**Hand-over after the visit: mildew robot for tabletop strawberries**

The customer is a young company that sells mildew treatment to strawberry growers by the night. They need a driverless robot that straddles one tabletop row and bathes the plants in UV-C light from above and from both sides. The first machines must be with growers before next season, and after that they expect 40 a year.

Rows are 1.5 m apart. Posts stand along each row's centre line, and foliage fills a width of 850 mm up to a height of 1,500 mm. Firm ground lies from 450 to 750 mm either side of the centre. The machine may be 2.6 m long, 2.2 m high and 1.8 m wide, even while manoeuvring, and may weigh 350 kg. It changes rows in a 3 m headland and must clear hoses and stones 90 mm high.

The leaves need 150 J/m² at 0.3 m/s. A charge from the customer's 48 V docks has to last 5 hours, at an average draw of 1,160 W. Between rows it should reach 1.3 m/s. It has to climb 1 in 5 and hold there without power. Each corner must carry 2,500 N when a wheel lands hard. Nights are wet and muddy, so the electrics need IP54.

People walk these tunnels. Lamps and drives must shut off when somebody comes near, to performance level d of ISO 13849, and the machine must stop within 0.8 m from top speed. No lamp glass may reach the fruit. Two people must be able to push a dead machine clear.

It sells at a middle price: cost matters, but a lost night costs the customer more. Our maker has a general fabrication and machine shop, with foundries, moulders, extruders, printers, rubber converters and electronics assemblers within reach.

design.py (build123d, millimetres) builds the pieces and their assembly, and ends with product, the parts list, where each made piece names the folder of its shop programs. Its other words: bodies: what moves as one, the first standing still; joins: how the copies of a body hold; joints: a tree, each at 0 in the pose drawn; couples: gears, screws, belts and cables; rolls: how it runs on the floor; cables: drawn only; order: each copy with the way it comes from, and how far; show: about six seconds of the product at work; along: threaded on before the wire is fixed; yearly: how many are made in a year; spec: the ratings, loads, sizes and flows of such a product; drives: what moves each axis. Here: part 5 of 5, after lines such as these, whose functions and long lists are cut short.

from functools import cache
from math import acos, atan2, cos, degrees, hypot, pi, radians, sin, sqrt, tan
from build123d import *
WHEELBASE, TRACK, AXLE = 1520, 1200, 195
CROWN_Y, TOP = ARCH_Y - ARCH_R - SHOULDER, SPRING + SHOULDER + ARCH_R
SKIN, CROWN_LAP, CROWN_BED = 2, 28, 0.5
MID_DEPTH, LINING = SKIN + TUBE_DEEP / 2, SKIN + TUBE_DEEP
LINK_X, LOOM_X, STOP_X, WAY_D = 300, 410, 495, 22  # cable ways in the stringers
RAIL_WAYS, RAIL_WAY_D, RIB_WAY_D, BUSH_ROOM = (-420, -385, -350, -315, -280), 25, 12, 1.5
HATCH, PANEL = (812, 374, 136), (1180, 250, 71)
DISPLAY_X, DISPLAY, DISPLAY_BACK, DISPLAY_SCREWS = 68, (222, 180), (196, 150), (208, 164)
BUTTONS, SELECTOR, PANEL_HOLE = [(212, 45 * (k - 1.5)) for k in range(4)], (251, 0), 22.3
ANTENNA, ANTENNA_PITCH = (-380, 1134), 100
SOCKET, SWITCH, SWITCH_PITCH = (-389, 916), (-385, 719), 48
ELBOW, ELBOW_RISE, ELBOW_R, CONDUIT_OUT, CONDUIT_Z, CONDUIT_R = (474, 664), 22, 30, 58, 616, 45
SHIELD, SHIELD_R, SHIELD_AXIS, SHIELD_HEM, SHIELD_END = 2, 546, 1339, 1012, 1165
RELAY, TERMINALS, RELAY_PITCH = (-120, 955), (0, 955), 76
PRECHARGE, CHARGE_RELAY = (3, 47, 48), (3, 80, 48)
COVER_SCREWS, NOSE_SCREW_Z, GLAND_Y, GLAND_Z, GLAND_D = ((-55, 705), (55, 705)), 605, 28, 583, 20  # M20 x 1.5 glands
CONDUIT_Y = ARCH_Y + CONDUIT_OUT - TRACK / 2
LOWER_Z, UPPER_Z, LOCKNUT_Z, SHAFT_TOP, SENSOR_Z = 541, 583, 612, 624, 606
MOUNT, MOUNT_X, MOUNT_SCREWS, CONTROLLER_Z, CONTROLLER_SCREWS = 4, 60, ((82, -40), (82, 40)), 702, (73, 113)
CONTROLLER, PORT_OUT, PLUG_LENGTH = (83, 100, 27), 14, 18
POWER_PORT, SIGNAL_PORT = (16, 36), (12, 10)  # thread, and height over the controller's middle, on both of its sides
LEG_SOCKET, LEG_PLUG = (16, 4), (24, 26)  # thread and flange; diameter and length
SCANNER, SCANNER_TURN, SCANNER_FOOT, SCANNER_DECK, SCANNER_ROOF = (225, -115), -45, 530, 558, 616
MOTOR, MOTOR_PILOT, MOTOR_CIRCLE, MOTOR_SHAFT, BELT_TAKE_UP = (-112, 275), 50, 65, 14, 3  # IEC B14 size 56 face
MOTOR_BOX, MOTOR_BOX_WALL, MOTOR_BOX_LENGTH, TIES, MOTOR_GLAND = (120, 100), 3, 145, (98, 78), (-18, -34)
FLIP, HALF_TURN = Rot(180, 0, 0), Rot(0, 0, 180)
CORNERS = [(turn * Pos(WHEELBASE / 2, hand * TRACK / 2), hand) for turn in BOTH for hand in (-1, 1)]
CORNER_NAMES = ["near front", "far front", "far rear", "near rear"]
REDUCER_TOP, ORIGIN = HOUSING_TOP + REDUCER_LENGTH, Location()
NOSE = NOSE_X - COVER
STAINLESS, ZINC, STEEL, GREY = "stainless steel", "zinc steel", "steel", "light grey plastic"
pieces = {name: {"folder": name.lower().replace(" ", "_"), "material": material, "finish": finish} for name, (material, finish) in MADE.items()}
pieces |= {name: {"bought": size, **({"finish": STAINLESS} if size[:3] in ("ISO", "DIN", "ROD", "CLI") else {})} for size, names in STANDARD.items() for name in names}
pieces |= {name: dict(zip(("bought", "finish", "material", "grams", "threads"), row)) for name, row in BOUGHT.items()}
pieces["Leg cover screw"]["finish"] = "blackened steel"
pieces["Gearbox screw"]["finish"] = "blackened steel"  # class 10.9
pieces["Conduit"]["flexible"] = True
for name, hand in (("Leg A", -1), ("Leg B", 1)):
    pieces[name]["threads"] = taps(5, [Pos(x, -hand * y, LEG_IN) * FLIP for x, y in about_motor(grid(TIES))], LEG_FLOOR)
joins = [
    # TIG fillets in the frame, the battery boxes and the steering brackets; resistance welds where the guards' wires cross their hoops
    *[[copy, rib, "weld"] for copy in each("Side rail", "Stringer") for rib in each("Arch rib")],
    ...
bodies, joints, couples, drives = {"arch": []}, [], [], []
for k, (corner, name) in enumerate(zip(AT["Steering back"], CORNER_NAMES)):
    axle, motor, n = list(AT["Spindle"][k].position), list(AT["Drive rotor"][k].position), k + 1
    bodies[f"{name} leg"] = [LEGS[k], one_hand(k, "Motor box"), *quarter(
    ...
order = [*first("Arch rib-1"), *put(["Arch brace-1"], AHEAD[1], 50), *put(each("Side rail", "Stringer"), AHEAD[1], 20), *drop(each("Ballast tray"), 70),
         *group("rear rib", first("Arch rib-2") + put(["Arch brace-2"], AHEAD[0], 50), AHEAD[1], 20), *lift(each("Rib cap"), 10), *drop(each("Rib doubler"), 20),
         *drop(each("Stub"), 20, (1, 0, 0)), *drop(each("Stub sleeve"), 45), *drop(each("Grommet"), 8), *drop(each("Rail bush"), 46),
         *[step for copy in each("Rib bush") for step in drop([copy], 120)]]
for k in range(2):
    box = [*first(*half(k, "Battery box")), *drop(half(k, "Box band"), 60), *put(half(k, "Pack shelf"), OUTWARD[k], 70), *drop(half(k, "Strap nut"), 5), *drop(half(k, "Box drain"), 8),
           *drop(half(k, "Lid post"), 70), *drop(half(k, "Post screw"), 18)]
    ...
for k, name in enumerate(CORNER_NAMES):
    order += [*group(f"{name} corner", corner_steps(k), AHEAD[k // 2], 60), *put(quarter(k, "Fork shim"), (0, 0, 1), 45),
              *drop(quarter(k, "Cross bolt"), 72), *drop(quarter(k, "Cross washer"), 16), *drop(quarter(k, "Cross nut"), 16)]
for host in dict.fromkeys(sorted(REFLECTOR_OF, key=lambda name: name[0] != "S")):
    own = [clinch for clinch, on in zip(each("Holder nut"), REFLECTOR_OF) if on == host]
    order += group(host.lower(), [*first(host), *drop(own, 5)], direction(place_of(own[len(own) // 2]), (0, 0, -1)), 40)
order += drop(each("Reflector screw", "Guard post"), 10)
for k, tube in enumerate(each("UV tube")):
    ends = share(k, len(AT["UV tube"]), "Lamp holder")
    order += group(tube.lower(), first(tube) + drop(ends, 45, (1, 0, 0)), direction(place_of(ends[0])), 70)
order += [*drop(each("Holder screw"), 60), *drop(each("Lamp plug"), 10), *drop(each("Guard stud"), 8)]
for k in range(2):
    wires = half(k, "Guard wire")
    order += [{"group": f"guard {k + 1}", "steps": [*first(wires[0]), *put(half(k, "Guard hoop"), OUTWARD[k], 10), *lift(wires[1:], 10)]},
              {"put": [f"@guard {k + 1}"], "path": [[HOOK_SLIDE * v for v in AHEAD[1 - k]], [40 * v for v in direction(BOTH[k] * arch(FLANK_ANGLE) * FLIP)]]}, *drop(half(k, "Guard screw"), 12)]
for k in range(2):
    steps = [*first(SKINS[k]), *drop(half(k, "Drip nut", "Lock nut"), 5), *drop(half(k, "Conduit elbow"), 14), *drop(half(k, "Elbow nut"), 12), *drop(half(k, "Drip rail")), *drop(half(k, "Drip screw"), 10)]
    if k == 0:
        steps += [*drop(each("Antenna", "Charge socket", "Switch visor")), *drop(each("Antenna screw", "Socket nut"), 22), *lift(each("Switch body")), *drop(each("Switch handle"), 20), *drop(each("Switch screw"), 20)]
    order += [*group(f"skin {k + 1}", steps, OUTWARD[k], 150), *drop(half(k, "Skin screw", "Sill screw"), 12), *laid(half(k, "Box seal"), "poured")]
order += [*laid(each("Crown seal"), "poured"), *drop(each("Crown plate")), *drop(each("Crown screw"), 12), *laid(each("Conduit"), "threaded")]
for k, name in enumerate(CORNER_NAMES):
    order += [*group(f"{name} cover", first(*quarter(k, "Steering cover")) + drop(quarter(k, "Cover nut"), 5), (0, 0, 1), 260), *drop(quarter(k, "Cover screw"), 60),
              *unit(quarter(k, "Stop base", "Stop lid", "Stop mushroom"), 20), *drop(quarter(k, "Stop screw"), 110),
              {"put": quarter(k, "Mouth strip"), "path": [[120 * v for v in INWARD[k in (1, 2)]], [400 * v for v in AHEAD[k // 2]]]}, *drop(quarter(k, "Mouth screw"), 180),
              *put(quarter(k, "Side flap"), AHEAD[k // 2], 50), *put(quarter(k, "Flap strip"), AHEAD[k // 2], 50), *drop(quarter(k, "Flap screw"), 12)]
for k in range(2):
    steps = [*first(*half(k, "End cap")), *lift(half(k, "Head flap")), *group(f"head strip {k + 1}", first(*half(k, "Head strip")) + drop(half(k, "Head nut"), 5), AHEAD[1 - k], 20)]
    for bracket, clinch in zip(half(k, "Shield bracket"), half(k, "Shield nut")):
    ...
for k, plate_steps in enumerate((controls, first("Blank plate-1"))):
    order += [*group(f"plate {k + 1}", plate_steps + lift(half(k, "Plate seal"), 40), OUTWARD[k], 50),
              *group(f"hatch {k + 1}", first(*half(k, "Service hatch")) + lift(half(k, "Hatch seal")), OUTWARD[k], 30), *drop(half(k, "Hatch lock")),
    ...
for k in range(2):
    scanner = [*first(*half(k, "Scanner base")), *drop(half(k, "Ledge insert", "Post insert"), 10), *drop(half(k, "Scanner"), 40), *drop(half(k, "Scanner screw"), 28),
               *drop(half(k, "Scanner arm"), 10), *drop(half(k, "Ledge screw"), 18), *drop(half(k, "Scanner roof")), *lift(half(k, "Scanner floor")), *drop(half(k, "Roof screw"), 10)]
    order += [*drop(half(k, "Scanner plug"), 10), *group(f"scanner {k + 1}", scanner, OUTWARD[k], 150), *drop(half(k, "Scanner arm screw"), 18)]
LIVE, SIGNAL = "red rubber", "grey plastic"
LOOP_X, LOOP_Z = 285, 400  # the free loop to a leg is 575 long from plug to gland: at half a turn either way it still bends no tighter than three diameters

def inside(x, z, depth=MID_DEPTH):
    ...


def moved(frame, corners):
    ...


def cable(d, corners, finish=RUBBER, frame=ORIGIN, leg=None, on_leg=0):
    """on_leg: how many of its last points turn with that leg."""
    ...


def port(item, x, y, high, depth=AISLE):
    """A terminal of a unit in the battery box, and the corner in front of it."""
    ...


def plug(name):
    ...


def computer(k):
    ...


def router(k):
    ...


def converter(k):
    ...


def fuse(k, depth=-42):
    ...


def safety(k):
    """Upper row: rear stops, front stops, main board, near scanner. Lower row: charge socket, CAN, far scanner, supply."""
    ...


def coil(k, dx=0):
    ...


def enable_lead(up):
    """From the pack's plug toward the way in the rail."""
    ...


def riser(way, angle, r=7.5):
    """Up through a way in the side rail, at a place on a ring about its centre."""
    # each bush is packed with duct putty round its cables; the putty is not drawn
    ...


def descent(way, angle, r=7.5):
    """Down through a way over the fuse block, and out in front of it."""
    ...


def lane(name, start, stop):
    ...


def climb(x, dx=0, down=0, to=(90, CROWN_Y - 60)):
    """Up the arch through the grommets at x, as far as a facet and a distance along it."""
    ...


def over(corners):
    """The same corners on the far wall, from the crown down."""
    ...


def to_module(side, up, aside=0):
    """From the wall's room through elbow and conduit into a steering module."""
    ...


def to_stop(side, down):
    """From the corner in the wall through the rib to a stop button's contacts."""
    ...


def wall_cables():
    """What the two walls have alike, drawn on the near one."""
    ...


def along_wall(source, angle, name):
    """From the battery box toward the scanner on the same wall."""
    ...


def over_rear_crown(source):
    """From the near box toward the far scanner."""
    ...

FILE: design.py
def module_cables(k):
    frame, hand = CORNERS[k]
    near, side, mid = k in (0, 3), 1 if k % 2 == 0 else -1, MOUNT_X + MOUNT + PORT_OUT
    wall_frame = ORIGIN if near else HALF_TURN

    def local(*points):
        return moved(frame, [Vector(x, hand * y, z) for x, y, z in points])

    power, bus = riser(int(side > 0), -90, 5.5), [*computer(2 + (side > 0)), *riser(3, 240 + 60 * (side > 0))]
    if side > 0:
        power, bus = [power[0], inside(power[0].X, 625, 27), *lane("power", -300, 400)], [*bus[:-1], inside(bus[-1].X, 632, 26), *lane("CAN", -250, 400)]
    else:
        bus = [*bus[:-1], inside(bus[-1].X, 650, 26), inside(-400, 660, 46)]
    plugs, high, low = CONTROLLER[0] / 2 + PLUG_LENGTH, CONTROLLER_Z + POWER_PORT[1], CONTROLLER_Z + SIGNAL_PORT[1]
    for d, start, up, y, z, finish in ((9, power, -3, 92, high, LIVE), (5, bus, 5, 80, low, SIGNAL)):
        within = local((5, CONDUIT_Y, CONDUIT_Z + up), (mid, y, CONDUIT_Z + up), (mid, y, z), (mid, plugs, z))
        yield cable(d, [*moved(wall_frame, start + to_module(side, up)), *within], finish)
    yield cable(7, local((0, -29, high), (0, -86, high), (mid, -86, high), (mid, -plugs, high)))
    yield cable(4, local((0, -22, 779), (0, -76, 779), (mid, -76, low), (mid, -plugs, low)), SIGNAL)
    yield cable(4, local((72, 0, SENSOR_Z), (103, 0, SENSOR_Z), (103, 0, 647), (MOUNT_X + MOUNT + 24, 0, 647)), SIGNAL)
    if k % 2:
        yield cable(5, local((NOSE - 12, GLAND_Y, GLAND_Z), (mid, GLAND_Y, GLAND_Z), (mid, GLAND_Y, 641)), SIGNAL)
    else:
        data = moved(wall_frame, along_wall(router(1) if near else computer(1), 270, "scanner"))
        field = along_wall(safety(3), 315, "field") if near else over_rear_crown(safety(6))
        for start, aside in ((data, -5), (field, 5)):
            start, z = start + moved(wall_frame, to_module(side, 3, aside)), GLAND_Z + aside / 2
            yield cable(5, [*start, *local((-15, CONDUIT_Y - aside, CONDUIT_Z + 3), (30, CONDUIT_Y, z), (84, CONDUIT_Y, z), (84, GLAND_Y, z), (NOSE - 12, GLAND_Y, z))], SIGNAL)
        yield cable(5, local((NOSE + 32, GLAND_Y, GLAND_Z), (SCANNER[0], GLAND_Y, GLAND_Z), (SCANNER[0], 58, SCANNER_DECK + 6), (SCANNER[0], -SCANNER[1] - 29, SCANNER_DECK + 6)))
    u, z = MOTOR_GLAND[1], AXLE + MOTOR[1] + MOTOR_GLAND[0]
    yield cable(9, local((70, -GLAND_Y, 641), (70, -GLAND_Y, GLAND_Z), (NOSE - 12, -GLAND_Y, GLAND_Z)))
    loop = local((NOSE + LEG_SOCKET[1] + LEG_PLUG[1], -GLAND_Y, GLAND_Z), (LOOP_X, -GLAND_Y, GLAND_Z), (LOOP_X, u, LOOP_Z), (90, u, LOOP_Z), (10, u, z), (MOTOR[0] + 32, u, z))
    yield cable(11, [loop[0], (loop[1], 76), (loop[2], 82), (loop[3], 170), (loop[4], 120), loop[5]], leg=f"{CORNER_NAMES[k]} leg", on_leg=5)

def link_cables():
    """From the near box over the crown, and the near wall's own controls."""
    def up_to_crown(start, dx, down):
        return [*start, inside(start[-1].X, 840, MID_DEPTH + down), *climb(-LINK_X, dx, down)]

    def from_panel(x, z, back, name, dx, way):
        rise = [inside(x, PANEL[0] + z, back), inside(x, PANEL[0] + z, 42), inside(LINK_X + dx, 1060, MID_DEPTH)]
        return [*rise, inside(LINK_X + dx, 965), *lane(name, LINK_X + dx, -220), *way[::-1]]

    battery, data = up_to_crown(riser(2, 90, 5.5), -4.5, 0), up_to_crown([*computer(4), *riser(3, 0)], 4.3, -4)
    yield cable(9, battery + over(battery), LIVE)
    yield cable(6, data + over(data), SIGNAL)
    switch = [inside(SWITCH[0], SWITCH[1] + z, 18) for z in (23, 70, -23, -47)]
    yield cable(4, [*up_to_crown([*switch[:2], inside(-LINK_X - 1, 800, MID_DEPTH - 7)], -1, -7), *over(up_to_crown([*enable_lead(38), *riser(3, 0, 0)], -1, -7))], SIGNAL)
    yield cable(4, [*switch[2:], *riser(3, 60)[::-1], *enable_lead(38)[::-1]], SIGNAL)
    relay = [inside(RELAY[0] - x, RELAY[1] - 10, 40) for x in (130, 31)]
    yield cable(5, [*up_to_crown([*plug("far coils"), *riser(4, 135)], 5.5, 2.2), *over([*relay[::-1], *climb(-LINK_X, 5.5, 2.2)])], SIGNAL)
    yield cable(4, [*coil(1), *riser(4, 45), inside(RAIL_WAYS[4] + 5, 900, 40), *relay], SIGNAL, HALF_TURN)
    yield cable(4, [*plug("lamp relay"), *riser(4, 45), inside(RAIL_WAYS[4] + 5, 900, 40), *relay], SIGNAL)
    yield cable(4, plug("contactors") + coil(1)[::-1], SIGNAL)
    yield cable(4, plug("safety relay") + safety(2)[::-1], SIGNAL)
    yield cable(4, converter(6) + safety(7)[::-1])
    yield cable(5, converter(8) + plug("supply")[::-1])
    yield from (cable(4, a + b[::-1], SIGNAL) for a, b in ((plug("CAN"), safety(5)), (safety(5), computer(5))))
    rear = [*safety(0), *riser(4, 180), inside(RAIL_WAYS[4] - 8, 780, 28), inside(-STOP_X, 780, MID_DEPTH - 2.2)]
    front = [*safety(1), *riser(4, 90), *lane("stops", -220, 380), inside(420, 780, MID_DEPTH - 2.2), inside(STOP_X, 780, MID_DEPTH - 2.2)]
    for side, start in ((-1, rear), (1, front)):
        bridge = [*to_stop(side, 2.2)[::-1], *climb(side * STOP_X, 0, -4)[2:-1]]
        yield cable(4, start + to_stop(side, -2.2), "yellow plastic")
        yield cable(4, bridge + [Vector(p.X, -p.Y, p.Z) for p in bridge[::-1]], "yellow plastic")
    yield cable(6, [*from_panel(DISPLAY_X, -40, 16, "display", -4, riser(3, 120)), *computer(1)[::-1]], SIGNAL)
    yield cable(5, [*from_panel(*BUTTONS[0], 14, "buttons", 4, riser(4, 0)), *plug("buttons")[::-1]], SIGNAL)
    for a, b in (*zip(BUTTONS, BUTTONS[1:]), (BUTTONS[2], SELECTOR)):
        yield cable(3, [inside(x, PANEL[0] + z + up, depth) for (x, z), up, depth in ((a, 4, 14), (a, 4, 28), (b, -4, 28), (b, -4, 14))], SIGNAL)
    yield cable(4, [inside(*ANTENNA, 10), inside(*ANTENNA, 39), inside(1 - LINK_X, 1050, 38.7), inside(1 - LINK_X, 940, 38.7), *riser(4, 225)[::-1], *router(2)[::-1]])
    yield cable(9, [inside(*SOCKET, 20), inside(*SOCKET, 52), inside(SOCKET[0], 690, 50), *descent(1, 90, 5.5), *port(CHARGE_RELAY, -8, 5, 32)[::-1]], LIVE)
    yield cable(9, port(CHARGE_RELAY, 8, 5, 32, -60) + fuse(3, -60)[::-1], LIVE)
    pilot, present = ([inside(SOCKET[0] + x, SOCKET[1] + z, depth) for depth in (20, 40)] for x, z in ((-8, -8), (-11, 3)))
    pole = [inside(SWITCH[0] - 18, SWITCH[1] + z, 18) for z in (23, 110, -23, -47)]
    yield cable(4, pilot + pole[1::-1], SIGNAL)
    yield cable(4, [*pole[2:], *descent(0, 30), *port(CHARGE_RELAY, 0, -8, 32)[::-1]], SIGNAL)
    yield cable(4, [*present, inside(RAIL_WAYS[0], 830, 18), inside(RAIL_WAYS[0], 690, 18), *descent(0, 90), *safety(4)[::-1]], "yellow plastic")
    yield cable(1.5, [inside(SOCKET[0] + x, SOCKET[1] - z, -out) for x, z, out in ((0, 6, 30), (-10, 45, 30), (-8, 78, 16), (10, 50, 4), (6, 28, 3))], STAINLESS)  # the cap's lanyard


def on_far_wall(lead):
    return lead | {"through": [[body, [-p[0], -p[1], p[2]], [-way[0], -way[1], way[2]]] for body, p, way in lead["through"]]}


# Rails
#   48 V, 80 A fuse a side: each pack feeds its fuse block by its plug and two 16 mm2 leads. A 2 x 6 mm2 link over the crown joins the blocks (40 A fuse at each end).
#     The main switch closes each pack's enable loop, one pole a pack. With it off, or its plug out, a pack's own disconnect is open and nothing outside it is live;
#     a pack joins a live bus only within 1 V of it. A flat pack blocks only discharge, and still takes charge.
#   48 V charge, 32 A (40 A fuse): charge socket, charge relay, near block, in 2 x 6 mm2 all the way; the relay breaks the plus, and the minus runs on to the block.
#     The relay's coil is fed by the charger's 12 V, from the socket's pilot pins through the main switch's third pole.
#     So the socket is dead without a plug, and with the switch locked off the charger reaches nothing. The charger starts only when it sees the
#     packs' voltage through the relay; the short pilot pins part first. It stays in the dock, and there is no mains on board.
#   48 V switched, 91 A peak a side: live bar, first and second contactor in series, switched bar. The precharge unit bridges the second contactor:
#     2.5 A at most fills the controllers' capacitors in 0.5 s, and only when they report that voltage does the main board close it. The precharge coils have their
#     own transistor, behind a one-shot that ends every try after 2 s: a short on the bar puts 270 J into a resistor that bears 625, and the next try needs the
#     start button. A thermal cut-out backs this up. With motors and precharge off, the switched bar is dead.
#   48 V motors, 84 A peak a side: switched bar, a 40 A fuse for each corner, then 2 x 4 mm2 through the conduit to its controller's plug.
#   48 V lamps, 7 A a side (15 A fuse): switched bar, lamp relay, fused terminals, five ballasts, and a two-core lead with a sealed plug to each end of each tube.
#     The ballasts' outputs float; their cases, the reflectors and the guards are bonded to the frame by their screws, at threads that are left bare.
#   48 V controls, 2 A a side (5 A fuse): live bar, converter.
#   12 V, 8 A a side: the converters feed computers, router, inertial unit, main board and safety relay, and from the relay's terminals the scanners;
#     the display takes its supply in its data lead.
#   3.3 V, 0.1 A: made on the main board, by way of 5 V, for its controller and its CAN transceiver.
# Drives and sensors
#   Wheel motor (30 A peak), its Hall sensors and encoder: channel 1 of the corner's controller, by the leg's socket and the free loop. Its brake (0.17 A): that
#     controller's brake output, in the same cable. So is the contact of its hand release: with a lever up, no controller drives.
#   Steering motor (12 A peak), its Hall sensors and absolute encoder: channel 2, by two leads under the cover. The encoder counts turns without power, so a leg
#     never searches for home, and the controller keeps it within half a turn. Home sensor: that controller's input; it checks the zero.
#   Controllers, packs, safety relay and main board share the CAN bus, which is looped through the computers and crosses the crown with their Ethernet.
#   The antenna and the near scanner's Ethernet go to the router; cameras, display and the far scanner's Ethernet to the computers. There are no fans.
# Stop circuit
#   The safety relay has a two-channel input each for the front stop buttons, the rear ones, the near scanner, the far scanner and the charge socket's break contacts.
#     A scanner's lead has six cores: 12 V, its two outputs, and the link that selects its field set; it joins the Ethernet lead at the M12 socket.
#   One of the relay's contacts feeds the first contactors, and by the CAN cable's fourth core the controllers' safe torque off, which also cuts their brake outputs.
#     The other feeds the coils of the second contactors, the precharge units and the lamp relays. So a button, a person in a field, a charging plug or any loss
#     of power puts the lamps out, cuts the drives and closes the brakes, whatever the computers or the main board do.
#   After a button, the charging plug or a loss of power, the relay closes again only on the start button. After a scanner's stop it closes by itself, once both
#     fields have been clear for 3 s, and the run goes on. Either way the loop through the mirror contacts of all four contactors must be shut: a welded one bars the start.
# Fields
#   Each scanner sees 270 degrees: the near one the front and the near side, the far one the rear and the far side. The computer asks for a field set, and the relay
#     grants it only if it suits the speeds and steering angles that the controllers report over safe CAN; the last set stays while the drives are off.
#   Row sets, up to 0.5 m/s with the wheels straight: 1200 beyond each hood, across the mouth and both wheel tracks, with one notch 200 wide for the table post
#     and its shadow. The sets step the notch along with the wheels' travel, so the post stays in it; its shadow swings, and hides a person for 200 of travel at most.
cables = [*[lead for near in wall_cables() for lead in (near, on_far_wall(near))], *[lead for k in range(4) for lead in module_cables(k)], *link_cables()]


STEERING = [f"{name} steering" for name in CORNER_NAMES]
WORK_SPEED = 300  # mm a second: 168 J/m2 along the tubes' 0.9 m, from the 56 W/m2 that pass sleeves and guard

product = {
    "name": "UV-C tabletop strawberry robot",
    "yearly": 40,
    "pieces": pieces,
    "bodies": bodies,
    "joins": joins,
    "joints": joints,
    "couples": couples,
    "drives": drives,
    "rolls": {"along": [1, 0, 0], "wheels": [[f"{name} wheel", f"Tyre-{k + 1}"] for k, name in enumerate(CORNER_NAMES)]},
    "cables": cables,
    "order": order,
    "show": [
        {"light": True, "seconds": 0.2},
        {"move": {"roll": 2 * WORK_SPEED}, "seconds": 2, "steady": True},
        {"light": False, "seconds": 0.2},
        {"move": {joint: 90 * (-1) ** k for k, joint in enumerate(STEERING)}, "seconds": 1},
        {"move": {joint: -90 * (-1) ** k for k, joint in enumerate(STEERING)}, "seconds": 2},
        {"move": {joint: 0 for joint in STEERING}, "seconds": 1},
        {"move": {"roll": 0}, "seconds": 1},
    ],
    "spec": {
        "size": [2 * SHIELD_END, None, TOP + CROWN_BED + SKIN],
        "grams": 280000,
        "volts": 48,
        "watts": 1160,  # lamps 660, computers and sensors 100, coils and brakes 60, drives at working speed 340
        "run_hours": 5,
        "ip": 54,
        "loads": [{"on": "Tyre-1", "newtons": 2500, "way": [0, 0, 1], "at": list(CORNERS[0][0].position)}],  # the rating of each of the four corners
    },
}
